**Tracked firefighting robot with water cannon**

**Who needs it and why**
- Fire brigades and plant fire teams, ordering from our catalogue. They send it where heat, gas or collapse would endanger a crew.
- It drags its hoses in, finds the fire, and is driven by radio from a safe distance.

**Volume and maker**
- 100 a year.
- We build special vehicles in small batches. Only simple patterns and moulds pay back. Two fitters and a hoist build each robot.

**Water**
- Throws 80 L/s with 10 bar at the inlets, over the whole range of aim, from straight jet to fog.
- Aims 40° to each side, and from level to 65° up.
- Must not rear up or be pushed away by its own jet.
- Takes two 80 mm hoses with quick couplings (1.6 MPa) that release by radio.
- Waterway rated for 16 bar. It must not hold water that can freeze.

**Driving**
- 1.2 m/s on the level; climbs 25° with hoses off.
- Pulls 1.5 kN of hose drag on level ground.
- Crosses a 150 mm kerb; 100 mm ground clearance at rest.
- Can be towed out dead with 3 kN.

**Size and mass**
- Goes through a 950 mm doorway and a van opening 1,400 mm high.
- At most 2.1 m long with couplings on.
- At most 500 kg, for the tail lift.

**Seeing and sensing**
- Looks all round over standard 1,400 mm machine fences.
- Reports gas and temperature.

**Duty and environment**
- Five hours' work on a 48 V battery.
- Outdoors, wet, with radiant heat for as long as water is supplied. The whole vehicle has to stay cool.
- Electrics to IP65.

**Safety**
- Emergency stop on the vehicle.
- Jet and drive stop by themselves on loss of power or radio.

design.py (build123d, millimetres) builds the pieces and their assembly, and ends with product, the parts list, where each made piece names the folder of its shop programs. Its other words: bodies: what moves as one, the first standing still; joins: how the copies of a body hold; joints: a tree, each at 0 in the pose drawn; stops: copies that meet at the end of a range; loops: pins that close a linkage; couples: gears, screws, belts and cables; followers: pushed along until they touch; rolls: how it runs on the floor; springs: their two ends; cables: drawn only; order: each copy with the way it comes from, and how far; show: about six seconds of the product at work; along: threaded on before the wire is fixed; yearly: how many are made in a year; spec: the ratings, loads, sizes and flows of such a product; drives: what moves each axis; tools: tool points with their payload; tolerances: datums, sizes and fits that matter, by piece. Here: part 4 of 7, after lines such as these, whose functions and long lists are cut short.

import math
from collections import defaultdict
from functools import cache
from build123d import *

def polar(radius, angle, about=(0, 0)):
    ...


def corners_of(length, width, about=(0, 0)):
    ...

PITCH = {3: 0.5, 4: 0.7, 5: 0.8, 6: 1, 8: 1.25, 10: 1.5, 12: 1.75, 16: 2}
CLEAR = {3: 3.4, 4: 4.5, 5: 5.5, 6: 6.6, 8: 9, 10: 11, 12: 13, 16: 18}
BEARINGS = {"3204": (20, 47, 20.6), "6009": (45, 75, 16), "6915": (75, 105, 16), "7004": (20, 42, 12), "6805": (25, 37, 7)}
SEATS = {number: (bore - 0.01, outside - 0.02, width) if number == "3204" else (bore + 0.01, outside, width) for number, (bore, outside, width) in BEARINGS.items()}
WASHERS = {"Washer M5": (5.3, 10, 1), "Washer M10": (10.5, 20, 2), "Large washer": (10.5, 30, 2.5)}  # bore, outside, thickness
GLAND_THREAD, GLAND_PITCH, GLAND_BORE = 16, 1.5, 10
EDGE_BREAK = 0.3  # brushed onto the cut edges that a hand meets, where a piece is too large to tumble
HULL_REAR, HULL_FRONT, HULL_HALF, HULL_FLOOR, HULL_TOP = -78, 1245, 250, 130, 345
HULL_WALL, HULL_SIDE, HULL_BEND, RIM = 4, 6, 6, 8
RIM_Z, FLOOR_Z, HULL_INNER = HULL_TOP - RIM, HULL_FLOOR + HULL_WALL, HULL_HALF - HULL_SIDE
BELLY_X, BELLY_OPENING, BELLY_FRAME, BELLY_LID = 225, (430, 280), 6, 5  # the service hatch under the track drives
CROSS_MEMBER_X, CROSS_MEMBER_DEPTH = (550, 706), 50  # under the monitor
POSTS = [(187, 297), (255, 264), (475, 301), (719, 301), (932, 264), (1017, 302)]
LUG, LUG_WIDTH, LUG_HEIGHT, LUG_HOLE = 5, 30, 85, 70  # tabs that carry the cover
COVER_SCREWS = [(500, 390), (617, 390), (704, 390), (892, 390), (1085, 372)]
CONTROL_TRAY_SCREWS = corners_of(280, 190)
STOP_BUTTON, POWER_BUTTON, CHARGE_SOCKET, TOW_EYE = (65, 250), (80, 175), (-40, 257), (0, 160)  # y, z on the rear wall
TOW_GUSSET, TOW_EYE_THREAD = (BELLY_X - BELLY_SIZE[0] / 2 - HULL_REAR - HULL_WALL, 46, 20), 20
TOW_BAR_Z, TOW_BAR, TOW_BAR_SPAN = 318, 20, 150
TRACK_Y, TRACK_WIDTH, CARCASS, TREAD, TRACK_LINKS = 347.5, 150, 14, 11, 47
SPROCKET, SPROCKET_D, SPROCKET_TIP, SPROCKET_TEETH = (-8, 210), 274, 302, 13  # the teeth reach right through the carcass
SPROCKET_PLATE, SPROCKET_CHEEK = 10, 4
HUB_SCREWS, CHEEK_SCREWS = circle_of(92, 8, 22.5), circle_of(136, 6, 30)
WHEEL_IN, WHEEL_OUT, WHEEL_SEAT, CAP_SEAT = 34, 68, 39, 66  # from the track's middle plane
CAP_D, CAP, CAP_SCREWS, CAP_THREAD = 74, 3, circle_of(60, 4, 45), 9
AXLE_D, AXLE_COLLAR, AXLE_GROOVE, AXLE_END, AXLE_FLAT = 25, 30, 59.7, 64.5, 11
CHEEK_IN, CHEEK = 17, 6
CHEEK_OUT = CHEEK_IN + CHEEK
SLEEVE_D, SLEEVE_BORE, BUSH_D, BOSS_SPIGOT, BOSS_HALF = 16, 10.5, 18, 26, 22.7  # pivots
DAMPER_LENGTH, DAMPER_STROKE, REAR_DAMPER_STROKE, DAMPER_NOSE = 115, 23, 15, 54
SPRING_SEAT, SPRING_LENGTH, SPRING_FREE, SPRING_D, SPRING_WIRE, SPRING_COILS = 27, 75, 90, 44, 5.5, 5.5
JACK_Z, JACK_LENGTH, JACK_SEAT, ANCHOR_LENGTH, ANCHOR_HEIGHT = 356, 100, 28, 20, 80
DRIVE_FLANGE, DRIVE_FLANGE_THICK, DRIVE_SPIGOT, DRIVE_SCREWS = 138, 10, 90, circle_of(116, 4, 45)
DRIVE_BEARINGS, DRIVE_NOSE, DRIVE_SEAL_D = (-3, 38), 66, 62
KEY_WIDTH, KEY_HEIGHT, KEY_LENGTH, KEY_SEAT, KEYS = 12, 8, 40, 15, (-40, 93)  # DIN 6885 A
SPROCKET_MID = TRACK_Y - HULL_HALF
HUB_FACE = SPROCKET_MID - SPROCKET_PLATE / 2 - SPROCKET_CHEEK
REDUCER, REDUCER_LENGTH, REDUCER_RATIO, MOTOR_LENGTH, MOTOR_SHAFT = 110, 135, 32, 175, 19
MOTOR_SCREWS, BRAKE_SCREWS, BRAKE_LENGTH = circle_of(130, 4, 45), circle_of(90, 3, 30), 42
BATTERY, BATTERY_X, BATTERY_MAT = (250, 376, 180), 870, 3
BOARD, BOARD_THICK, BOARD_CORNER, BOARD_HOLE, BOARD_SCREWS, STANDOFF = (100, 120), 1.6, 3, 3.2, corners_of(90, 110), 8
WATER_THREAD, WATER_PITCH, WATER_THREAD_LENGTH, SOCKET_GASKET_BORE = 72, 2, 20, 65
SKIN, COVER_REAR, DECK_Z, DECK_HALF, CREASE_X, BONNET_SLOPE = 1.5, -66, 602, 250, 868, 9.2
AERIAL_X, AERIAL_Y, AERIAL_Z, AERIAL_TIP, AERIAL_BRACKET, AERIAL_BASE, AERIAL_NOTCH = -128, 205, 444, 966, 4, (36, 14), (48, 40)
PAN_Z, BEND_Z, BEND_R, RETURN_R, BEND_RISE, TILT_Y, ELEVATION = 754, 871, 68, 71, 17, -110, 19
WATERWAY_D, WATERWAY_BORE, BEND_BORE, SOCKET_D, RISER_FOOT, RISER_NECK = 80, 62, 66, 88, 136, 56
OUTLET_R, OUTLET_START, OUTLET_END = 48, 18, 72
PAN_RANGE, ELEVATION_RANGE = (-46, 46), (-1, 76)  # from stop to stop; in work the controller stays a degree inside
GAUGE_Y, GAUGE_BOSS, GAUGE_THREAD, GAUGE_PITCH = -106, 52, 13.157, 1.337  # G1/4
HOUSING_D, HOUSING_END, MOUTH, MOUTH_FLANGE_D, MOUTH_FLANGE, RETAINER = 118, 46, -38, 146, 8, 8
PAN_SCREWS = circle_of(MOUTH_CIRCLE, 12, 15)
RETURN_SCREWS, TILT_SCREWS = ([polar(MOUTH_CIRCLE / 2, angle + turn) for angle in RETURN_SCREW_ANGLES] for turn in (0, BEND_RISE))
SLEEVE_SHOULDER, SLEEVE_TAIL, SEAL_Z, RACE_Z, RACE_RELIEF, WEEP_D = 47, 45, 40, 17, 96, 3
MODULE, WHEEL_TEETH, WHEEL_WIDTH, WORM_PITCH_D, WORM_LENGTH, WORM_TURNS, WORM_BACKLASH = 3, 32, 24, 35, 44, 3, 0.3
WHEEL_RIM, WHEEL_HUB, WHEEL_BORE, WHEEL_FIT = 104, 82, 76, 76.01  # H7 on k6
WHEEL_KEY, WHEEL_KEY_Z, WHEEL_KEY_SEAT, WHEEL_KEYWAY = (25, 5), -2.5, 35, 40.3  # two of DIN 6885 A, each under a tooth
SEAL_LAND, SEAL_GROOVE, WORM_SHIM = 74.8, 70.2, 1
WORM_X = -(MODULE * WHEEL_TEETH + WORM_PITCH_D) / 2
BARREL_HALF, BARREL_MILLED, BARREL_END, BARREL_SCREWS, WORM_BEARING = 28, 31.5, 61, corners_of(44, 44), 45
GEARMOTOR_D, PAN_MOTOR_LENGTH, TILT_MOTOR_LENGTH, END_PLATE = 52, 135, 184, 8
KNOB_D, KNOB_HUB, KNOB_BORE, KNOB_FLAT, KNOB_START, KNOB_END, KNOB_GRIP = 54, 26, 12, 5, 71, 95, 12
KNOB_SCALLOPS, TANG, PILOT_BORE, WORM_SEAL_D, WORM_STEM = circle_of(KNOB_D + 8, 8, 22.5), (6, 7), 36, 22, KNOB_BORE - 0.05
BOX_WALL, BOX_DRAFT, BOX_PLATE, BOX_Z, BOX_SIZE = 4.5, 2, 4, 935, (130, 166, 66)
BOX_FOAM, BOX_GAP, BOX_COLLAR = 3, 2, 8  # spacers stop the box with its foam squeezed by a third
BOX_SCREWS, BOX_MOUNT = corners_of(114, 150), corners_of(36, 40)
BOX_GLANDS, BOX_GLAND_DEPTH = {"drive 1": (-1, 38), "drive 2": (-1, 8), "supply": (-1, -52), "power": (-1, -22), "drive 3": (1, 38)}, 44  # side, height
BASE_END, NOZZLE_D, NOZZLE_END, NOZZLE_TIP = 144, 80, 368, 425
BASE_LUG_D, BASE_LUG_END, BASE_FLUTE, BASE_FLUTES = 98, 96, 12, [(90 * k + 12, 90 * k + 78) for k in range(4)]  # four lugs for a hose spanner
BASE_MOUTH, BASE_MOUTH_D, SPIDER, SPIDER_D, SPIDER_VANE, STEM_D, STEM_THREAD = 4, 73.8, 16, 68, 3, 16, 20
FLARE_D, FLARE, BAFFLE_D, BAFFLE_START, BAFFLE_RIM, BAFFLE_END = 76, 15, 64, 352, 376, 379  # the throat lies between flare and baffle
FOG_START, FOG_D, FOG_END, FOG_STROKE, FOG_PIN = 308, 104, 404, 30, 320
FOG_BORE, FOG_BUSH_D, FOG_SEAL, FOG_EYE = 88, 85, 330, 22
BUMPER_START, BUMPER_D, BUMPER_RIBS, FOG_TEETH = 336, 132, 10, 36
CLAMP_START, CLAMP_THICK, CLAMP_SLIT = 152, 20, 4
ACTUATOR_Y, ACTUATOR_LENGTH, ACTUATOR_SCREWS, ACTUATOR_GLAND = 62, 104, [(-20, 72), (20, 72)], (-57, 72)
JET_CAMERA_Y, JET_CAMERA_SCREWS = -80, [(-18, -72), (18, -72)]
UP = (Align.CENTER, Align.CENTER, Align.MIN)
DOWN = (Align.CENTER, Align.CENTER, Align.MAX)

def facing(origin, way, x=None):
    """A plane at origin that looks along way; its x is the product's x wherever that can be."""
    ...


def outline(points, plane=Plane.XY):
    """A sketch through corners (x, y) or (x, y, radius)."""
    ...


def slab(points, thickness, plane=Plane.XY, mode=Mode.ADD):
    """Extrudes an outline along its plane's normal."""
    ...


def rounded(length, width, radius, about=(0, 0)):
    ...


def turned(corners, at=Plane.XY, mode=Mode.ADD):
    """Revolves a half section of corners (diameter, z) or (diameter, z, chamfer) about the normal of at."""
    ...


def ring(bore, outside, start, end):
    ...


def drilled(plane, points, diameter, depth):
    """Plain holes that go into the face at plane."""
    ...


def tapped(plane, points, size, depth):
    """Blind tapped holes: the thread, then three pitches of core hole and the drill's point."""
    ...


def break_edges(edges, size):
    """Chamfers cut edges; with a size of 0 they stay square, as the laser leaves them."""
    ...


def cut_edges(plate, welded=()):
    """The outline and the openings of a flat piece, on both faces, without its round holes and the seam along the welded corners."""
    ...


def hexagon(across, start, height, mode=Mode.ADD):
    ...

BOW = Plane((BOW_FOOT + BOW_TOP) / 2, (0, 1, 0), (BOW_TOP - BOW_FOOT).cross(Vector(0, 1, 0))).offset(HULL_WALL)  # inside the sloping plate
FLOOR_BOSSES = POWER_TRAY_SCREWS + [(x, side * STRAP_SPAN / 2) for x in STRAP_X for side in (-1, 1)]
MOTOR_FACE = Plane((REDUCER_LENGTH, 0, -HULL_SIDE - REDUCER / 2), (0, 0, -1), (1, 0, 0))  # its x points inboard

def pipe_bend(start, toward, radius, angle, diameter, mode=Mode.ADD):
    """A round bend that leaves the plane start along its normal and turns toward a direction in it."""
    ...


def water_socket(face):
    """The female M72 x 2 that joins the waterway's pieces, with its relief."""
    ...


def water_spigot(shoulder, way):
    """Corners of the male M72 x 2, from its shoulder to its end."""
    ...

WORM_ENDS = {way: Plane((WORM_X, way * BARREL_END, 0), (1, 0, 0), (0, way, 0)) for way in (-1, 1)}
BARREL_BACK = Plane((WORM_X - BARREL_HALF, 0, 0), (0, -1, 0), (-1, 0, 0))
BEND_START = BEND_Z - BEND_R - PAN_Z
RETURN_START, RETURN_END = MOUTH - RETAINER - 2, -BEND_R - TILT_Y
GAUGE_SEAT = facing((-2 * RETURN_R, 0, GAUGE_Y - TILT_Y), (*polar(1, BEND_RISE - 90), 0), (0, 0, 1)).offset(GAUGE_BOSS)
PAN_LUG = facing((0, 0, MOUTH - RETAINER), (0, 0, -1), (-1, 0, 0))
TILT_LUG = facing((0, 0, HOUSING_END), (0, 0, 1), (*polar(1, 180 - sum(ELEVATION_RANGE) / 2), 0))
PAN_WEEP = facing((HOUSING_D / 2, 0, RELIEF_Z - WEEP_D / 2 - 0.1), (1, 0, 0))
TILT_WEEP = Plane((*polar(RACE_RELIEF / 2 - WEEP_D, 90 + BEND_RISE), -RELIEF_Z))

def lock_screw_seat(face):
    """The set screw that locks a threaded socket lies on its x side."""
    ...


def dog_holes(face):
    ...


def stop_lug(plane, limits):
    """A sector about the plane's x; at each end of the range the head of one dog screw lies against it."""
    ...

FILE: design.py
def tooth_gap(z):
    """A section through the worm wheel's gap on +x: the envelope of the worm's thread, which acts as a rack at that height."""
    radius, slope, advance = WORM_PITCH_D / 2, math.tan(math.radians(20)), MODULE / 2
    root, rim = math.sqrt((radius + 1.2 * MODULE) ** 2 - z**2), -WORM_X - WHEEL_RIM / 2 - 0.5  # both from the worm's axis

    def flank(reach, way):
        r = math.hypot(reach, z)
        along = way * (math.pi * MODULE / 4 + WORM_BACKLASH / 2 - (r - radius) * slope) + advance * math.atan2(z, reach)
        contact = (reach - radius) / (way * slope * reach / r + advance * z / r**2)
        return Vector(-WORM_X - reach, contact, z).rotate(Axis.Z, math.degrees((along - contact) / (MODULE * WHEEL_TEETH / 2)))

    left, right = ([flank(reach, way) for reach in (root, (root + rim) / 2, rim)] for way in (1, -1))
    floor = [left[0], (-WORM_X - root, advance * math.atan2(z, root), z), right[0]]
    return Face(Wire([*(Edge.make_three_point_arc(*arc) for arc in (left[::-1], floor, right)), Edge.make_line(right[-1], left[-1])]))


@cache
def make_worm_wheel():
    """Its throated teeth meet the worm along lines: 345 MPa at 150 N m and 380 at 180 (DIN 3996), where CuSn12Ni bears 520."""
    half = WHEEL_WIDTH / 2
    with BuildPart() as gap:
        loft([tooth_gap((half + 0.5) * k / 3) for k in range(-3, 4)])
    with BuildPart() as wheel:
        turned([(WHEEL_BORE, -RACE_Z), (WHEEL_HUB, -RACE_Z), (WHEEL_HUB, -half), (WHEEL_RIM, -half, 1), (WHEEL_RIM, half, 1), (WHEEL_BORE, half, 0.5)])
        Torus(-WORM_X, WORM_PITCH_D / 2 - MODULE, mode=Mode.SUBTRACT)
        with PolarLocations(0, WHEEL_TEETH, 180 / WHEEL_TEETH):
            add(gap.part, mode=Mode.SUBTRACT)
        Box(2 * WHEEL_KEYWAY, WHEEL_KEY[1], 2 * RACE_Z, mode=Mode.SUBTRACT)
    return wheel.part


@cache
def make_wheel_key():
    with BuildPart() as key:
        with BuildSketch():
            SlotOverall(*WHEEL_KEY)
        extrude(amount=WHEEL_KEY[1])
    return key.part


def housing_body(top, stock=0):
    """A swivel housing as cast, solid: the mouth's flange, the drum up to the corners top, and the worm's barrel."""
    back, half = MOUTH + MOUTH_FLANGE, BARREL_HALF + 1.9
    turned([(0, MOUTH), (MOUTH_FLANGE_D, MOUTH), (MOUTH_FLANGE_D, back - 1), (HOUSING_D, back + 1), *top])
    root = outline(rounded(2 * BARREL_END + 3.6 * stock, 2 * half, stock), Plane.YZ)
    crown = outline(rounded(2 * BARREL_END + 2 * stock, 2 * BARREL_HALF, stock), Plane.YZ.offset(WORM_X - BARREL_HALF - stock))
    barrel = loft([root.face(), crown.face()])
    add(Pos(0, 0, -4) * barrel & Solid.make_cylinder(MOUTH_FLANGE_D / 2, 12, Plane.XY.offset(MOUTH)))  # web to the flange


def swivel_bore(end=HOUSING_END):
    (journal, _, width), seat = BEARINGS["6915"], SEATS["6915"][1]
    floor = RACE_Z + width
    steps = [(seat + 2, MOUTH), (seat, MOUTH + 1), (seat, floor), (RACE_RELIEF, floor), (RACE_RELIEF, floor + 1), (journal + 2, floor + 1), (journal, floor + 2.7)]
    turned([(0, MOUTH), *steps, (journal, end), (0, end)], mode=Mode.SUBTRACT)


def housing_bores(screws):
    swivel_bore()
    drilled(WORM_ENDS[1], [(0, 0)], SEATS["7004"][1], 2 * BARREL_END)
    for face in WORM_ENDS.values():
        slab(rounded(24 - 2 * WORM_X, 2 * BARREL_MILLED, 10), 20, face, Mode.SUBTRACT)
        tapped(face, BARREL_SCREWS, 5, 11)
    tapped(facing((0, 0, MOUTH), (0, 0, -1)), screws, 5, 10)


def pan_body(stock=0):
    housing_body([(HOUSING_D, HOUSING_END - 7), (WATERWAY_D - 4, BEND_START + 8), (0, BEND_START + 8)], stock)
    pipe_bend(Plane.XY.offset(BEND_START), (0, -1, 0), BEND_R, 90, WATERWAY_D)


def pan_waterway(mode):
    turned(ring(0, BEND_BORE, 0, BEND_START), mode=mode)
    pipe_bend(Plane.XY.offset(BEND_START), (0, -1, 0), BEND_R, 90, BEND_BORE, mode)


@cache
def make_pan_housing():
    with BuildPart() as housing:
        pan_body()
        pan_waterway(Mode.SUBTRACT)
        housing_bores(PAN_SCREWS)
        tapped(BARREL_BACK, BOX_MOUNT, 5, 10)
        drilled(PAN_WEEP, [(0, 0)], WEEP_D, 14)
    return housing.part


def tilt_body(stock=0):
    housing_body([(HOUSING_D, HOUSING_END), (0, HOUSING_END)], stock)


@cache
def make_tilt_housing():
    with BuildPart() as housing:
        tilt_body()
        housing_bores(TILT_SCREWS)
        stop_lug(TILT_LUG, ELEVATION_RANGE)
    return housing.part


def retainer_spigot():
    """Corners from the mouth's face round the spigot that holds the bearing, to the seal's bore."""
    journal, seat, width = BEARINGS["6915"]
    nose = -RACE_Z - width - 0.15
    return [(seat - 0.06, MOUTH), (seat - 0.06, nose, 0.8), (RACE_RELIEF, nose), (RACE_RELIEF, nose - 1), (journal, nose - 1, 1)]


@cache
def make_pan_retainer():
    with BuildPart() as retainer:
        turned([(BEARINGS["6915"][0], MOUTH - RETAINER), (MOUTH_FLANGE_D, MOUTH - RETAINER, 1), (MOUTH_FLANGE_D, MOUTH), *retainer_spigot()])
        drilled(Plane.XY.offset(MOUTH), PAN_SCREWS, CLEAR[5], RETAINER)
        stop_lug(PAN_LUG, PAN_RANGE)
    return retainer.part


def return_tube(diameter, short, long, mode=Mode.ADD):
    """The U-bend, with its two legs up to the given heights."""
    pipe_bend(Plane((0, 0, RETURN_START), (1, 0, 0), (0, 0, -1)), (-1, 0, 0), RETURN_R, 180, diameter, mode)
    for x, end in ((0, short), (-2 * RETURN_R, long)):
        turned(ring(0, diameter, RETURN_START, end), Plane((x, 0, 0)), mode)


def gauge_boss():
    turned([(0, 0), (24, 0), (38, -17), (0, -17)], GAUGE_SEAT)


def return_flange():
    """Corners from the axis round the hub and the flange, to its face."""
    back = MOUTH - RETAINER
    return [(0, back - 11), (WATERWAY_D - 4, back - 11), (WATERWAY_D + 18, back), (MOUTH_FLANGE_D, back), (MOUTH_FLANGE_D, MOUTH)]


@cache
def make_return_bend():
    with BuildPart() as bend:
        return_tube(WATERWAY_D, -HOUSING_END, RETURN_END)
        turned([*return_flange(), *retainer_spigot(), (BEARINGS["6915"][0], -HOUSING_END), (0, -HOUSING_END)])
        return_tube(BEND_BORE, 0, RETURN_END, Mode.SUBTRACT)
        drilled(Plane.XY.offset(MOUTH), RETURN_SCREWS, CLEAR[5], RETAINER)
        drilled(TILT_WEEP, [(0, 0)], WEEP_D, 20)
        gauge_boss()
        drilled(GAUGE_SEAT, [(0, 0)], GAUGE_THREAD, 22)
    return bend.part


OUTLET_INLET = Plane((0, 0, 0), (-1, 0, 0), (0, 0, -1))
OUTLET_FACE = Plane((OUTLET_END, 0, OUTLET_R + OUTLET_START), (0, 0, 1), (1, 0, 0))


def outlet_tube(diameter, beyond=0, mode=Mode.ADD):
    """The quarter bend and its two straight ends."""
    pipe_bend(Plane.XY.offset(OUTLET_START), (1, 0, 0), OUTLET_R, 90, diameter, mode)
    for face, length in ((OUTLET_INLET, OUTLET_START), (OUTLET_FACE, OUTLET_END - OUTLET_R)):
        turned(ring(0, diameter, -length, beyond), face, mode)


@cache
def make_outlet_elbow():
    with BuildPart() as elbow:
        outlet_tube(SOCKET_D)
        outlet_tube(WATERWAY_BORE, mode=Mode.SUBTRACT)
        for face in (OUTLET_INLET, OUTLET_FACE):
            water_socket(face)
        dog_holes(OUTLET_INLET)
        drilled(lock_screw_seat(OUTLET_FACE), [(0, 0)], 8, 10)
    return elbow.part

def worm_blank(stock=0):
    journal, stem, tip, neck = SEATS["7004"][0] + stock, WORM_STEM + stock, WORM_PITCH_D + 2 * MODULE, 25
    half = [(tip, WORM_LENGTH / 2), (neck, WORM_LENGTH / 2 + 5), (neck, WORM_BEARING), (journal, WORM_BEARING), (journal, BARREL_END - 2, 0.8)]
    turned([(0, 2 - BARREL_END), *[(c[0], -c[1], *c[2:]) for c in half[::-1]], *half, (stem, BARREL_END - 2), (stem, KNOB_END - 6, 0.5), (0, KNOB_END - 6)])


@cache
def make_worm():
    """One right-hand start; a groove lies on +x at z = 0."""
    lead, radius, slope = math.pi * MODULE, WORM_PITCH_D / 2, math.tan(math.radians(20))
    flank = [(radius + depth, lead / 4 + depth * slope) for depth in (-1.25 * MODULE, 1.2 * MODULE)]
    with BuildPart() as groove:
        with BuildLine() as helix:
            Helix(lead, lead, radius)
        sweep(outline(flank + [(r, -z) for r, z in flank[::-1]], Plane.XZ), helix.line, is_frenet=True)
    with BuildPart() as worm:
        worm_blank()
        for k in range(-WORM_TURNS, WORM_TURNS):
            with Locations((0, 0, k * lead)):
                add(groove.part, mode=Mode.SUBTRACT)
        with Locations((0, 0, 2 - BARREL_END)):
            Box(30, TANG[0], 2 * TANG[1], mode=Mode.SUBTRACT)  # for the motor's tang
        with Locations((KNOB_FLAT + 5, 0, KNOB_START + 2)):
            Box(10, 14, 20, align=UP, mode=Mode.SUBTRACT)  # for the knob's set screw
    return worm.part


def end_plate(bore, shim=0):
    """The square flange and the pilot that holds a worm bearing in."""
    nose = WORM_BEARING + BEARINGS["7004"][2] + shim - BARREL_END
    slab(rounded(2 * BARREL_HALF, 2 * BARREL_HALF, 5), END_PLATE)
    turned([(PILOT_BORE, 0), (PILOT_BORE, nose), (BEARINGS["7004"][1] - 0.06, nose, 0.4), (BEARINGS["7004"][1] - 0.06, 0)])
    drilled(Plane.XY.offset(END_PLATE), BARREL_SCREWS, CLEAR[5], END_PLATE)
    drilled(Plane.XY.offset(END_PLATE), [(0, 0)], bore, END_PLATE)


@cache
def make_worm_cover():
    with BuildPart() as cover:
        end_plate(WORM_SEAL_D, WORM_SHIM)
    return cover.part


@cache
def make_worm_shim():
    with BuildPart() as shim:
        turned(ring(30, BEARINGS["7004"][1] - 0.1, 0, WORM_SHIM))
    return shim.part


@cache
def make_worm_seal():
    with BuildPart() as seal:
        turned([(13, 7), (WORM_SEAL_D, 7), (WORM_SEAL_D, 0, 0.5), (19, 0), (19, 5), (15, 5), (14.5, 1), (WORM_STEM, 1), (WORM_STEM, 3)])
    return seal.part


@cache
def make_hand_knob():
    with BuildPart() as knob:
        turned([(KNOB_BORE, KNOB_START), (KNOB_HUB, KNOB_START, 1), (KNOB_HUB, KNOB_END - KNOB_GRIP), (KNOB_D, KNOB_END - KNOB_GRIP, 1), (KNOB_D, KNOB_END, 2), (KNOB_BORE, KNOB_END)])
        drilled(Plane.XY.offset(KNOB_END), KNOB_SCALLOPS, 16, KNOB_GRIP)
        drilled(Plane.YZ.offset(KNOB_HUB / 2), [(0, KNOB_START + 6)], 5, 9)
    return knob.part


def gearmotor_case(length):
    end_plate(14.1)
    cap = length - 34
    turned([(14.1, END_PLATE), (GEARMOTOR_D, END_PLATE), (GEARMOTOR_D, cap), (GEARMOTOR_D + 4, cap), (GEARMOTOR_D + 4, length, 3), (0, length), (0, 30), (14.1, 30)])
    turned([(0, 20), (18, 20), (18, 44, 3), (0, 44)], Plane((0, 0, length - 17), (0, 1, 0), (1, 0, 0)))


@cache
def make_pan_motor():
    with BuildPart() as motor:
        gearmotor_case(PAN_MOTOR_LENGTH)
    return motor.part


@cache
def make_tilt_motor():
    with BuildPart() as motor:
        gearmotor_case(TILT_MOTOR_LENGTH)
    return motor.part


@cache
def make_motor_tang():
    with BuildPart() as shaft:
        turned(ring(0, 14, -1.5, 29.9))
        Box(13, 5.9, 8.5, align=DOWN)
    return shaft.part


@cache
def make_pressure_gauge():
    with BuildPart() as gauge:
        turned([(0, -11), (GAUGE_THREAD, -11, 1), (GAUGE_THREAD, 20), (48, 20, 2), (48, 38), (53, 38), (53, 44, 1), (45, 44), (45, 42), (0, 42)])
        hexagon(17, 0, 9)
    return gauge.part


@cache
def make_box_plate(edge=EDGE_BREAK):
    rise, (width, height, _) = BOX_Z - PAN_Z, BOX_SIZE
    half = [(32, -28, 5), (32, 50, 10), (width / 2 + 2, rise - height / 2 - 6, 10), (width / 2 + 2, rise + height / 2 + 14, 10)]
    with BuildPart() as plate:
        slab(half + [(-c[0], *c[1:]) for c in half[::-1]], BOX_PLATE)
        drilled(Plane.XY.offset(BOX_PLATE), BOX_MOUNT, CLEAR[5], BOX_PLATE)
        drilled(Plane((0, rise, BOX_PLATE)), BOX_SCREWS, CLEAR[4], BOX_PLATE)
        drilled(Plane((0, rise, BOX_PLATE)), BOARD_SCREWS, 3, BOX_PLATE)
        break_edges(cut_edges(plate.part), edge)
    return plate.part


def box_gland(side, height):
    lean = math.tan(math.radians(BOX_DRAFT))
    return facing((-side * (BOX_SIZE[0] / 2 - lean * (BOX_GLAND_DEPTH - BOX_GAP)), height, BOX_GLAND_DEPTH), (-side, 0, lean))


BOX_RIM = facing((0, 0, BOX_GAP), (0, 0, -1))


def box_room(stock):
    """The room in the box, between a pillar in each corner."""
    (width, height, depth), mouth, flare = BOX_SIZE, Plane.XY.offset(BOX_GAP - stock), stock * math.tan(math.radians(BOX_DRAFT))
    (x, y), (u, v) = (size / 2 - BOX_WALL + flare for size in (width, height)), (place - BOX_COLLAR + 1 + flare for place in BOX_SCREWS[2])
    quarter = [(x, v, 5 + flare), (u, v, 5 - flare), (u, y, 5 + flare)]
    corners = [(i * a, j * b, r) for i, j in ((1, 1), (-1, 1), (-1, -1), (1, -1)) for a, b, r in quarter[::i * j]]
    with BuildPart(mode=Mode.PRIVATE) as room:
        extrude(outline(corners, mouth), depth - BOX_WALL - mouth.origin.Z, dir=mouth.z_dir, taper=BOX_DRAFT)
        fillet(room.edges().group_by(Axis.Z)[-1], 2.5)
    return room.part


def box_body(stock=0):
    """The box as cast, with stock on its rim."""
    (width, height, depth), mouth, flare = BOX_SIZE, Plane.XY.offset(BOX_GAP - stock), stock * math.tan(math.radians(BOX_DRAFT))
    body = extrude(outline(rounded(width + 2 * flare, height + 2 * flare, 8 + flare), mouth), depth - mouth.origin.Z, dir=mouth.z_dir, taper=BOX_DRAFT)
    fillet(body.edges().group_by(Axis.Z)[-1], 4)
    add(box_room(stock), mode=Mode.SUBTRACT)


@cache
def make_junction_box():
    with BuildPart() as box:
        box_body()
        tapped(BOX_RIM, BOX_SCREWS, 4, 12)
        for gland in BOX_GLANDS.values():
            drilled(box_gland(*gland), [(0, 0)], GLAND_THREAD, BOX_WALL + 1)
    return box.part


@cache
def make_box_spacer():
    with BuildPart() as spacer:
        turned(ring(4.3, BOX_COLLAR, 0, BOX_GAP))
    return spacer.part


@cache
def make_box_gasket():
    width, height, _ = BOX_SIZE
    with BuildPart() as gasket:
        with BuildSketch():
            RectangleRounded(width + 2, height + 2, 9)
            RectangleRounded(width - 10, height - 10, 5, mode=Mode.SUBTRACT)
            with Locations(*BOX_SCREWS):
                Circle(BOX_COLLAR)
                Circle(BOX_COLLAR / 2 + 0.1, mode=Mode.SUBTRACT)
        extrude(amount=BOX_FOAM)
    return gasket.part


# ---------------------------------------------------------------- nozzle

SPIDER_AT = BASE_END - WATER_THREAD_LENGTH - SPIDER
CLAMP_END = CLAMP_START + CLAMP_THICK
FOG_PIN_SEAT = Plane((0, FOG_D / 2 - 1, FOG_PIN), (1, 0, 0), (0, 1, 0))
CLAMP_SCREW = Plane((55, -14, CLAMP_START + CLAMP_THICK / 2), (1, 0, 0), (0, -1, 0))


@cache
def make_nozzle_base():
    with BuildPart() as base:
        collars = [(BASE_LUG_D, OUTLET_END, 1), (BASE_LUG_D, BASE_LUG_END), (NOZZLE_D, BASE_LUG_END), (NOZZLE_D, 112), (94, 112), (94, BASE_END, 3)]
        turned([(WATERWAY_BORE, OUTLET_END - WATER_THREAD_LENGTH), *water_spigot(OUTLET_END, -1)[::-1], *collars, (WATERWAY_BORE, BASE_END)])
        water_socket(Plane.XY.offset(BASE_END))
        mouth = [(BASE_MOUTH_D + 1, BASE_END), (BASE_MOUTH_D, BASE_END - 0.7), (BASE_MOUTH_D, BASE_END - BASE_MOUTH)]  # for the barrel's O-ring
        turned([(0, BASE_END), *mouth, (SPIDER_D + 0.2, BASE_END - BASE_MOUTH), (SPIDER_D + 0.2, SPIDER_AT - 0.2), (0, SPIDER_AT - 0.2)], mode=Mode.SUBTRACT)
        with BuildSketch(Plane.XY.offset(OUTLET_END)) as flutes:
            for start, end in BASE_FLUTES:
                SlotArc(Edge.make_three_point_arc(*(polar((SOCKET_D + BASE_FLUTE) / 2, angle) for angle in (start, (start + end) / 2, end))), BASE_FLUTE)
        extrude(flutes.sketch, amount=BASE_LUG_END - OUTLET_END, dir=(0, 0, 1), mode=Mode.SUBTRACT)
    return base.part


@cache
def make_nozzle_barrel():
    outside, seal = NOZZLE_D - 0.2, FOG_SEAL
    with BuildPart() as barrel:
        groove = [(outside, seal - 2), (NOZZLE_D - 4.8, seal - 2), (NOZZLE_D - 4.8, seal + 2), (outside, seal + 2)]
        lip = [(outside, NOZZLE_END, 0.5), (FLARE_D, NOZZLE_END), (WATERWAY_BORE, NOZZLE_END - FLARE)]
        turned([(WATERWAY_BORE, BASE_END - WATER_THREAD_LENGTH), *water_spigot(BASE_END, -1)[::-1], (outside, BASE_END), *groove, *lip])
    return barrel.part


def spider_plate(corner):
    with BuildSketch() as vanes:
        Circle(SPIDER_D / 2)
        Circle(WATERWAY_BORE / 2, mode=Mode.SUBTRACT)
        with PolarLocations(16, 3):
            Rectangle(32, SPIDER_VANE)
        Circle(STEM_D / 2 + 1)
        fillet([end for window in vanes.face().inner_wires() for side in window.edges().filter_by(GeomType.LINE) for end in side.vertices()], corner)
        Circle(CLEAR[10] / 2, mode=Mode.SUBTRACT)
    extrude(vanes.sketch, amount=SPIDER)


@cache
def make_nozzle_spider():
    with BuildPart() as spider:
        spider_plate(3.5)
    return spider.part


@cache
def make_baffle_stem():
    start, end = SPIDER_AT + SPIDER, BAFFLE_START
    with BuildPart() as stem:
        turned([(0, start), (STEM_D, start, 0.5), (STEM_D, end, 0.5), (0, end)])
        tapped(Plane.XY.offset(end), [(0, 0)], 10, STEM_THREAD)
        tapped(facing((0, 0, start), (0, 0, -1)), [(0, 0)], 10, STEM_THREAD)
    return stem.part


@cache
def make_baffle():
    with BuildPart() as baffle:
        turned([(10.2, BAFFLE_START), (STEM_D, BAFFLE_START), (BAFFLE_D, BAFFLE_RIM), (BAFFLE_D, BAFFLE_END), (10.2, BAFFLE_END)])
    return baffle.part


@cache
def make_fog_sleeve():
    """Run out, its bore stands two gaps ahead of the baffle and shapes a straight jet; drawn back, it lets the cone of water past to the teeth."""
    with BuildPart() as sleeve:
        turned([(FOG_BUSH_D, FOG_START, 0.8), (FOG_D, FOG_START, 3), (FOG_D, FOG_END, 1), (FOG_BORE, FOG_END, 1), (FOG_BORE, NOZZLE_END), (FOG_BUSH_D, NOZZLE_END)])
        drilled(FOG_PIN_SEAT.offset(2), [(0, 0)], 22, 2)
        drilled(FOG_PIN_SEAT, [(0, 0)], 6, 12)
    return sleeve.part


@cache
def make_sleeve_bush():
    with BuildPart() as bush:
        turned([(NOZZLE_D, FOG_START, 0.8), (FOG_BUSH_D, FOG_START), (FOG_BUSH_D, NOZZLE_END, 0.8), (NOZZLE_D, NOZZLE_END)])
    return bush.part


@cache
def make_nozzle_bumper():
    body, teeth = BUMPER_D - 12, NOZZLE_TIP - 8
    with BuildPart() as bumper:
        rim = [(body, FOG_END - 8), (BUMPER_D - 2, FOG_END - 4), (BUMPER_D - 2, teeth), (112, teeth), (94, FOG_END), (FOG_D + 0.2, FOG_END)]
        turned([(FOG_D + 0.2, BUMPER_START), (body, BUMPER_START, 3), *rim])
        for k in range(BUMPER_RIBS):
            rib = [(body / 2 - 2, BUMPER_START + 8), (BUMPER_D / 2, BUMPER_START + 16), (BUMPER_D / 2, FOG_END), (body / 2 - 2, FOG_END)]
            slab(rib, 18, Plane.XZ.rotated((0, 0, 360 * k / BUMPER_RIBS)).offset(-9))
        with Locations((0, 0, teeth - 1)), PolarLocations(60.5, FOG_TEETH):
            Box(8, 5, NOZZLE_TIP - teeth + 1, align=UP)
    return bumper.part


def clamp_blank():
    half = [(-30, 84, 6), (-30, 46, 6), (-50, 20, 6)]
    back = [(30, -84, 6), (30, -46, 6), (44, -30, 6), (44, -14, 6), (64, -14, 2)]
    slab(half + [(x, -y, r) for x, y, r in half[::-1]] + back + [(x, -y, r) for x, y, r in back[::-1]], CLAMP_THICK, Plane.XY.offset(CLAMP_START))


@cache
def make_nozzle_clamp():
    """A slit collar; its left ear carries the actuator and its right ear the camera."""
    with BuildPart() as clamp:
        clamp_blank()
        face = Plane.XY.offset(CLAMP_END)
        turned([(0, CLAMP_START), (NOZZLE_D + 0.8, CLAMP_START), (NOZZLE_D - 0.2, CLAMP_START + 0.5), (NOZZLE_D - 0.2, CLAMP_END), (0, CLAMP_END)], mode=Mode.SUBTRACT)
        drilled(face, ACTUATOR_SCREWS + JET_CAMERA_SCREWS, CLEAR[5], CLAMP_THICK)
        slab(corners_of(40, CLAMP_SLIT, (50, 0)), -CLAMP_THICK, face, Mode.SUBTRACT)
        drilled(CLAMP_SCREW, [(0, 0)], CLEAR[6], 14)
        drilled(CLAMP_SCREW, [(0, 0)], 6, 28)
    return clamp.part


@cache
def make_nozzle_actuator():
    with BuildPart() as actuator:
        slab(rounded(104, 66, 6, (-18, 76)), ACTUATOR_LENGTH)
        slab(rounded(124, 76, 5, (-18, 80)), 6, Plane.XY.offset(16))
        with Locations((-18, 81, 19)), GridLocations(114, 32, 2, 3):
            Cylinder(3.5, 14)  # the screws of its lid
        turned([(0, 0), (18, 0), (18, 22, 3), (0, 22)], Plane((*ACTUATOR_GLAND, ACTUATOR_LENGTH)))
        drilled(Plane.XY.offset(ACTUATOR_LENGTH), [(0, ACTUATOR_Y)], 14.2, 70)
        drilled(Plane.XY.offset(12), ACTUATOR_SCREWS, 5, 12)
    return actuator.part


@cache
def make_nozzle_actuator_rod():
    eye = FOG_PIN - CLAMP_END
    with BuildPart() as rod:
        turned(ring(0, 14, ACTUATOR_LENGTH - 69.9 + FOG_STROKE, eye), Plane((0, ACTUATOR_Y, 0)))
        foot = Plane((0, FOG_PIN_SEAT.origin.Y, eye), (1, 0, 0), (0, 1, 0))
        turned(ring(0, 18, 0, FOG_EYE), foot)
        drilled(foot.offset(FOG_EYE), [(0, 0)], 6.4, FOG_EYE)
    return rod.part


@cache
def make_jet_camera():
    with BuildPart() as camera:
        front = [(64, 66), (74, 66, 1), (74, 84), (71, 85), (74, 86), (74, 104, 2), (56, 104), (52, 98), (0, 98)]
        turned([(0, 0), (74, 0, 2), (74, 20, 1), (64, 20), *front], Plane((0, JET_CAMERA_Y, 0)))
        turned([(0, -22), (14, -22, 2), (14, 0), (0, 0)], Plane((0, JET_CAMERA_Y - 16, 0)))
        drilled(Plane.XY.offset(12), JET_CAMERA_SCREWS, 5, 12)
    return camera.part


# ---------------------------------------------------------------- where each copy lies, in the order of assembly

PIECES, PLACES, BODIES = {}, defaultdict(list), defaultdict(list, chassis=[])
JOINS, JOINTS, STOPS, LOOPS, COUPLES, FOLLOWERS, SPRINGS, DRIVES = [], [], [], [], [], [], [], []
SCREWS = {"Cap screw": "ISO4762", "Button screw": "ISO7380", "Countersunk screw": "ISO10642", "Set screw": "ISO4026", "Hexagon bolt": "ISO4017"}
BEARING_KINDS = {"3204": "double-row angular contact ball bearing", "6009": "ball bearing", "6915": "ball bearing", "7004": "angular contact ball bearing"}
PATCH = "nylon patch"  # all round the thread, so it seals too; for screws at plastics, which thread lock would crack
STEEL, SHEET, STAINLESS = "structural steel S355", "steel DC01", "stainless steel 304"
ALLOY, ALLOY_SHEET, ALLOY_CAST, ALLOY_TUBE = "aluminium 6061-T6", "aluminium 5052-H32", "aluminium A356", "aluminium 6063-T6"
RED, BLACK, GREY, ANODISED = "#dc2328 paint", "#1c1c1f paint", "#41454f paint", "black anodised"
SIDES = {-1: "right", 1: "left"}
ABOVE, BELOW, AHEAD, BEHIND = (0, 0, 1), (0, 0, -1), (1, 0, 0), (-1, 0, 0)
FLIP = Rot(180, 0, 0)


def made(material, finish, *names):
    for name in names:
        PIECES[name] = {"folder": name.lower().replace(" ", "_"), "material": material, "finish": finish}


def bought(name, sold_as, material, finish, grams, threads=(), **more):
    PIECES[name] = {"bought": sold_as, "material": material, "finish": finish, "grams": grams, **({"threads": list(threads)} if threads else {}), **more}


def thread(male, size, start, end, points=((0, 0),), pitch=None, plane=Plane.XY):
    spot = lambda p, z: list(plane.from_local_coords((*p, z)))
    return [{"male": male, "d": size, "pitch": pitch or PITCH[size], "from": spot(p, start), "to": spot(p, end)} for p in points]


def at(origin, way=ABOVE, x=None):
    return facing(origin, way, x).location


def point(place, x=0, y=0, z=0):
    return list((place * Pos(x, y, z)).position)


def heading(place, x=0, y=0, z=1):
    return list((place * Pos(x, y, z)).position - place.position)


def joint(name, kind, on, place, **more):
    """A joint along the z of place; the body that it moves has its name."""
    JOINTS.append({"name": name, "type": kind, "on": on, "moves": name, "at": point(place), "axis": heading(place), **more})


class Bench:
    """A group that is built up step by step. Copies go to its body unless another is named."""

    def __init__(self, name, body="chassis"):
        self.name, self.body, self.steps = name, body, []

    def copy(self, piece, place, body=None):
        PLACES[piece].append(place)
        name = f"{piece}-{len(PLACES[piece])}"
        BODIES[body or self.body].append(name)
        return name

    def step(self, names, way=None, travel=None, **more):
        self.steps.append({"put": names, **(more or {"from": list(way), "travel": travel})})

    def put(self, piece, place, way=None, travel=120, body=None, path=None, **joins):
        """One copy, which comes from way (else along its own z) and is joined to the copies given by kind."""
        name = self.copy(piece, place, body)
        self.step([name], way or heading(place), travel, **({"path": path} if path else {}))
        for kind, others in joins.items():
            JOINS.extend([name, other, kind] for other in ([others] if isinstance(others, str) else others))
        return name

    def unit(self, parts, place, way=None, travel=120, **more):
        """The parts of one bought unit, each with its body."""
        names = [self.copy(piece, place, body) for piece, body in parts]
        self.step(names, way or heading(place), travel, **more)
        return names

    def several(self, piece, place, points, travel=60, body=None, onward=None):
        """Copies that come along the z of place; with onward, one by one and by these further moves."""
        names = [self.copy(piece, place * Pos(*p), body) for p in points]
        for batch in [names] if onward is None else [[name] for name in names]:
            self.step(batch, path=[heading(place, z=travel), *(onward or [])])
        return names

    def screws(self, kind, size, length, place, points=((0, 0),), body=None, onward=None, lock="thread lock"):
        """A tracked vehicle shakes, so every screw without a lock nut is locked in its thread."""
        piece = f"{kind} M{size}x{length}" + (f", {lock}" if lock else "")
        PIECES[piece] = {"bought": f"{SCREWS[kind]} M{size}x{length}", "material": "stainless steel A2", "finish": "stainless steel"}
        return self.several(piece, place, points, length + 4, body, onward)

    def nuts(self, size, place, points=((0, 0),), body=None, onward=None):
        PIECES[f"Lock nut M{size}"] = {"bought": f"ISO10511 M{size}", "material": "stainless steel A2", "finish": "stainless steel"}
        return self.several(f"Lock nut M{size}", place, points, 25, body, onward)

    def washers(self, piece, place, points=((0, 0),), body=None):
        """Returns the place on top of them."""
        self.several(piece, place, points, 25, body)
        return place * Pos(0, 0, WASHERS[piece][2])

    def bearing(self, number, place, inner, outer, way=None, travel=120):
        bore, outside, width = BEARINGS[number]
        grams = round((outside**2 - bore**2) * width / 240)
        for part, share in (("inner", 0.3), ("outer", 0.7)):
            if number in BEARING_KINDS:
                sold_as = f"sealed {BEARING_KINDS[number]} {number}-2RS, {bore} x {outside} x {width}"
                bought(f"Bearing {number} {part} ring", sold_as, "bearing steel" if "angular" in sold_as else "stainless bearing steel", "steel", round(grams * share))
            else:
                PIECES[f"Bearing {number} {part} ring"] = {"bought": f"BEARING {number}"}
        return self.unit([(f"Bearing {number} inner ring", inner), (f"Bearing {number} outer ring", outer)], place, way, travel)

    def add(self, group, way=None, travel=120, **more):
        self.steps.append({"group": group.name, "steps": group.steps})
        self.step(["@" + group.name], way, travel, **more)


robot = Bench("robot")
bought("Cable gland", "cable gland M16 x 1.5, IP68", "PA6", "black plastic", 9, thread(True, GLAND_THREAD, 0, -8, pitch=GLAND_PITCH))

made(STAINLESS, BLACK, "Hull floor", "Hull side", "Hull rim", "Cross member", "Plate post", "Cover lug", "Antenna lug", "Floor boss", "Tow gusset", "Battery stop", "Belly frame")
made(ALLOY_SHEET, ANODISED, "Rear lid", "Front lid", "Belly lid")
made("foam", "black rubber", "Lid gasket", "Belly gasket")  # closed-cell EPDM
bought("Lid spacer", "spacer washer 6.4 x 12 x 2", "stainless steel A2", "stainless steel", 1.3)
made(STEEL, RED, "Tow bar")
bought("Towing eye", "eye bolt DIN580 M12, 340 kg, stainless A2", "stainless steel A2", "stainless steel", 163, thread(True, 12, -20.5, 0))
BY_BELLY_HATCH = [[100, 0, 0], [0, 0, -250]]


def upright(y0, y1, x=0, z=0):
    """Stands a plate that is drawn in side view between two values of y."""
    return Pos(x, max(y0, y1), z) * Rot(90, 0, 0)


def weld_hull():
    """TIG-welded in a jig, then powder-coated. Every screw that passes through its walls or lids is sealed by its thread lock or patch."""
    floor = robot.put("Hull floor", Pos())
    for x, y in FLOOR_BOSSES:
        robot.put("Floor boss", Pos(x, y, FLOOR_Z), travel=250, weld=floor)
    for spot in CONTROL_TRAY_SCREWS:
        robot.put("Floor boss", BOW.location * Pos(*spot), weld=floor)
    for way in (-1, 1):
        robot.put("Battery stop", at((BATTERY_X + way * (BATTERY[0] / 2 + 1), 0, FLOOR_Z), (way, 0, 0), (0, way, 0)), ABOVE, 250, weld=floor)
    frame = robot.put("Belly frame", Pos(BELLY_X, 0, FLOOR_Z), travel=250, weld=floor)  # sealed all round both edges
    robot.put("Tow gusset", upright(-TOW_GUSSET[2] / 2, TOW_GUSSET[2] / 2, HULL_REAR + HULL_WALL, FLOOR_Z), ABOVE, 250, weld=[floor, frame])
    walls = [robot.put("Hull side", upright(side * HULL_INNER, side * HULL_HALF), (0, side, 0), weld=floor) for side in SIDES]
    members = [robot.put("Cross member", at((x, 0, RIM_Z - CROSS_MEMBER_DEPTH / 2), AHEAD), ABOVE, weld=walls) for x in CROSS_MEMBER_X]
    rim = robot.put("Hull rim", Pos(0, 0, RIM_Z), weld=[floor, *walls, *members])
    for side, wall in zip(SIDES, walls):
        for x, z in POSTS:
            robot.put("Plate post", at((x, side * HULL_HALF, z), (0, side, 0)), weld=wall)
        for x, z in COVER_SCREWS:
            robot.put("Cover lug", upright(side * HULL_HALF, side * (HULL_HALF + LUG), x, z - LUG_HOLE), (0, side, 0), weld=wall)
        robot.put("Antenna lug", at((COVER_REAR + SKIN, side * AERIAL_Y, HULL_TOP), AHEAD), ABOVE, weld=rim)
    robot.put("Tow bar", Pos(HULL_FRONT, 0, TOW_BAR_Z - TOW_BAR / 2), AHEAD)
    robot.screws("Hexagon bolt", 10, 20, at((HULL_FRONT - HULL_WALL, 0, TOW_BAR_Z), BEHIND), [(side * TOW_BAR_SPAN / 2, 0) for side in SIDES], onward=[[-50, 0, 0], [0, 0, 150]])
    robot.put("Towing eye", at((HULL_REAR, *TOW_EYE), BEHIND, ABOVE))  # with thread lock


weld_hull()

made(STEEL, BLACK, "Side plate", "Swing arm cheek", "Rear arm cheek", "Bogie cheek", "Fork cheek", "Fork bridge", "Fork spacer", "Pivot boss", "Wheel axle", "Idler axle")
made(STEEL, "zinc steel", "Roller axle", "Tension block")
made(STAINLESS, "stainless steel", "Plate sleeve")
made(STAINLESS, BLACK, "Hub washer")
made(ALLOY, ANODISED, "Road wheel", "Idler wheel", "Roller wheel", "Wheel cap", "Drive housing", "Sprocket cheek")
made("steel C45", BLACK, "Sprocket", "Sprocket hub")
made("alloy steel 42CrMo4", "nickel", "Drive shaft")
made("rubber NR", "black rubber", "Tyre")
made("spring steel", BLACK, "Suspension spring")
bought("Rubber track", f"endless rubber track belt {TRACK_WIDTH} x 69.5 x {TRACK_LINKS}, aramid cord, flame retardant", "rubber", "black rubber", 15000)
bought("Pivot bush", "flanged plain bush 16 x 18 x 12, flange 24, plastic", "filled pa6 with solid lubricant", "dark grey plastic", 1.2)
bought("Axle circlip", "shaft circlip DIN 471 20 x 1.2, groove 19 x 1.3", "spring steel", "blackened steel", 1.3)
bought("Housing circlip", "bore circlip DIN 472 75 x 2.5, groove 78 x 2.65", "spring steel", "blackened steel", 19)
bought("Shaft seal", "rotary shaft seal 45 x 62 x 8, type A, nbr", "rubber NBR", "black rubber", 25)
bought("Drive key", "parallel key DIN 6885 A 12 x 8 x 40", "steel C45", "steel", 28)
DAMPER = "oil damper with bump stop, 115 between 8 mm eyes"
bought("Damper body", DAMPER, "steel", BLACK, 210)
bought("Damper rod", DAMPER, "steel", "chrome", 70, thread(True, 10, 12, SPRING_SEAT, pitch=1))
bought("Rear damper rod", DAMPER, "steel", "chrome", 75, thread(True, 10, 12, SPRING_SEAT, pitch=1))
bought("Damper eye", DAMPER, "steel", BLACK, 80, thread(False, 10, 10, SPRING_SEAT, pitch=1))
GEARBOX = f"right-angle planetary reducer {REDUCER_RATIO}:1, size 110, hollow output 40, 320 N m"
bought("Reducer case", GEARBOX, "aluminium and steel", "grey paint", 7400, thread(False, 10, -HULL_SIDE, -HULL_SIDE - 20, DRIVE_SCREWS) + thread(False, 8, 0, -18, MOTOR_SCREWS, plane=MOTOR_FACE))
bought("Reducer output", GEARBOX, "steel", "steel", 1500)
bought("Reducer input", GEARBOX, "steel", "steel", 900)
TRACTION_MOTOR = "brushless motor 48 V 1500 W, 3000 rpm, 4.8 N m, with Hall sensors and encoder"
bought("Traction motor stator", TRACTION_MOTOR, "aluminium, steel and copper", BLACK, 4900, thread(False, 5, MOTOR_LENGTH, MOTOR_LENGTH - 12, BRAKE_SCREWS))
bought("Traction motor rotor", TRACTION_MOTOR, "steel", "steel", 2900)
BRAKE = "spring-applied brake 8 N m, 24 V 25 W, bore 19"
bought("Brake body", BRAKE, "steel", "zinc steel", 1450)
bought("Brake disc", BRAKE, "steel", "steel", 200)
PIECES["Lock nut M12"] = {"bought": "ISO10511 M12", "material": "stainless steel A2", "finish": "stainless steel"}
PIECES.update({f"Washer M{size}": {"bought": f"ISO7089 M{size}", "material": "stainless steel A2", "finish": "stainless steel"} for size in (5, 10)})
bought("Large washer", "large washer ISO7093 M10, 30 x 2.5, black zinc steel", "mild steel", "blackened steel", 12)
PIECES["Tension block"]["threads"] = thread(False, 12, -ANCHOR_LENGTH / 2, ANCHOR_LENGTH / 2, plane=Plane.YZ)
GROUND_WHEELS, SHOW_RUN = [], 600
SHOW_TURN = round(math.degrees(SHOW_RUN / ((SPROCKET_D + CARCASS) / 2)))


def across(side, centre, offset=0, way=1):
    """A place on a track's cross axis, offset outboard from its middle plane; z points outboard, or inboard if way is -1."""
    return at((centre[0], side * (TRACK_Y + offset), centre[1]), (0, side * way, 0))


def between(side, start, end, centre=(0, 0)):
    return upright(side * (TRACK_Y + start), side * (TRACK_Y + end), *centre)


def fit_track_drive(side):
    name, out, inward = f"{SIDES[side]} track", (0, side, 0), (0, -side, 0)
    rotor, base = f"{SIDES[side]} rotor", across(side, SPROCKET, -SPROCKET_MID)
    along = lambda z: base * Pos(0, 0, z)
    flange = base * MOTOR_FACE.location
    power = Bench(f"{SIDES[side]} gearmotor")
    _, output, pinion = power.unit([("Reducer case", None), ("Reducer output", name), ("Reducer input", rotor)], base)
    motor = power.unit([("Traction motor stator", None), ("Traction motor rotor", rotor)], flange)
    power.screws("Cap screw", 8, 25, flange * Pos(0, 0, 12), MOTOR_SCREWS)
    power.unit([("Brake body", None), ("Brake disc", rotor)], flange * Pos(0, 0, MOTOR_LENGTH))
    power.screws("Cap screw", 5, 50, flange * Pos(0, 0, MOTOR_LENGTH + BRAKE_LENGTH), BRAKE_SCREWS)
    robot.add(power, path=[[0, -side * 50, 0], [82, 0, 0], [0, -side * 80, 0], [0, 0, -250]])  # by the belly hatch, as in service

    spindle = Bench(f"{SIDES[side]} drive shaft", name)
    shaft = spindle.put("Drive shaft", base)
    for z, way in zip(DRIVE_BEARINGS, (inward, out)):
        inner, _ = spindle.bearing("6009", along(z), name, "chassis", way)
        JOINS.append([inner, shaft, "press"])
    key_at = lambda z: base * at((KEY_SEAT, 0, z), AHEAD, ABOVE)
    spindle.put("Drive key", key_at(KEYS[0]), press=shaft)
    cartridge = Bench(f"{SIDES[side]} bearing cartridge")
    housing = cartridge.put("Drive housing", base)
    cartridge.add(spindle, inward, 160)
    cartridge.put("Housing circlip", along(DRIVE_BEARINGS[0] - 2.65), inward, snap=housing)
    cartridge.put("Shaft seal", along(DRIVE_NOSE - 1) * FLIP, out, press=housing)
    cartridge.put("Drive key", key_at(KEYS[1]), body=name, press=shaft)
    robot.add(cartridge, out, 160)  # bedded in flange sealant, which is not drawn
    robot.screws("Cap screw", 10, 30, along(DRIVE_FLANGE_THICK), DRIVE_SCREWS)

    wheel = Bench(f"{SIDES[side]} sprocket", name)
    wheel.put("Sprocket hub", base)
    wheel.put("Sprocket cheek", along(HUB_FACE))
    teeth = wheel.put("Sprocket", along(HUB_FACE + SPROCKET_CHEEK))
    wheel.put("Sprocket cheek", along(HUB_FACE + SPROCKET_CHEEK + SPROCKET_PLATE))
    face = along(2 * SPROCKET_MID - HUB_FACE)
    wheel.screws("Cap screw", 8, 30, face, HUB_SCREWS)  # with these out, the sprocket idles on its hub and a dead robot can be towed
    wheel.screws("Button screw", 6, 25, face, CHEEK_SCREWS, lock=None)
    wheel.nuts(6, along(HUB_FACE) * FLIP, CHEEK_SCREWS)
    joint(name, "hinge", "chassis", across(side, SPROCKET, way=side))
    joint(rotor, "hinge", "chassis", flange)
    COUPLES.append({"follows": rotor, "drive": name, "ratio": side * REDUCER_RATIO, "between": [pinion, output], "unit": True})
    DRIVES.append({"joint": name, "by": motor, "rated": 145, "peak": 310, "speed": 560, "brake": True})
    return wheel, teeth


def weld_arm(side, name, pivot, arm, cheek):
    """Two cheeks MAG-welded to the axles and the pivot boss; the boss is then reamed and bushed."""
    bench, out = Bench(name, name), (0, side, 0)
    inner = bench.put(cheek, between(side, -CHEEK_IN, -CHEEK_OUT, pivot))
    axles = [bench.put("Wheel axle", across(side, (pivot[0] + x, pivot[1] + z)), weld=inner) for x, z in arm["wheels"]]
    boss = bench.put("Pivot boss", across(side, pivot), weld=inner)
    bench.put(cheek, between(side, CHEEK_IN, CHEEK_OUT, pivot), out, weld=[*axles, boss])
    for way in (-1, 1):
        bench.put("Pivot bush", across(side, pivot, way * BOSS_HALF, way), press=boss)
    bench.put("Plate sleeve", across(side, pivot), body="chassis")
    return bench, axles


def swing_of(eye, stroke):
    """The angle through which an arm turns while it shortens its damper by stroke."""
    lower, upper = math.hypot(*eye[:2]), math.hypot(*polar(DAMPER_LENGTH, eye[2], eye))
    opening = lambda length: math.degrees(math.acos((lower**2 + upper**2 - length**2) / (2 * lower * upper)))
    return opening(DAMPER_LENGTH) - opening(DAMPER_LENGTH - stroke)


def fit_damper(bench, side, name, lower, slope, rod_piece, stroke):
    rod, (dx, dz) = name + " rod", polar(1, slope)
    place = at((lower[0], side * TRACK_Y, lower[1]), (dx, 0, dz))
    strut = Bench(name, name)
    parts = strut.unit([("Damper body", name), (rod_piece, rod)], place)
    spring = strut.put("Suspension spring", place * Pos(0, 0, SPRING_SEAT), heading(place, z=-1), body="chassis")
    strut.put("Damper eye", place, heading(place, z=-1), body=rod)
    bench.add(strut, heading(place))
    bench.screws("Cap screw", 8, 60, across(side, lower, CHEEK_OUT), lock=None)
    bench.nuts(8, across(side, lower, -CHEEK_OUT, -1))
    joint(name, "hinge", "chassis", across(side, polar(DAMPER_LENGTH, slope, lower), way=side))
    joint(rod, "slide", name, place)
    LOOPS.append({"between": [rod, bench.body], "at": point(place), "axis": [0, 1, 0]})
    SPRINGS.append({"copy": spring, "from": [rod, point(place, z=SPRING_SEAT)], "to": [name, point(place, z=SPRING_SEAT + SPRING_LENGTH)]})
    return parts


def fit_wheels(frame, side, name, piece, centre, axle, on):
    """The two discs of one axle; returns each one's joint and the copy that runs on the track."""
    running = []
    for way, word in ((-1, "inner"), (1, "outer")):
        body, place = f"{name} {word}", across(side, centre, 0, way)
        bench = Bench(body, body)
        disc = tread = bench.put(piece, place)
        if piece == "Road wheel":
            tread = bench.put("Tyre", place, overmould=disc)
        _, outer = bench.bearing("3204", place * Pos(0, 0, WHEEL_SEAT), on, body)
        JOINS.append([outer, disc, "press"])
        frame.add(bench, heading(place))
        frame.put("Axle circlip", place * Pos(0, 0, AXLE_GROOVE), body=on, snap=axle)
        frame.put("Wheel cap", place * Pos(0, 0, CAP_SEAT), body=body)
        frame.screws("Button screw", 4, 10, place * Pos(0, 0, CAP_SEAT + CAP), CAP_SCREWS, body)
        joint(body, "hinge", on, across(side, centre, way * (WHEEL_IN + WHEEL_OUT) / 2, side))
        running.append((body, tread))
    return running
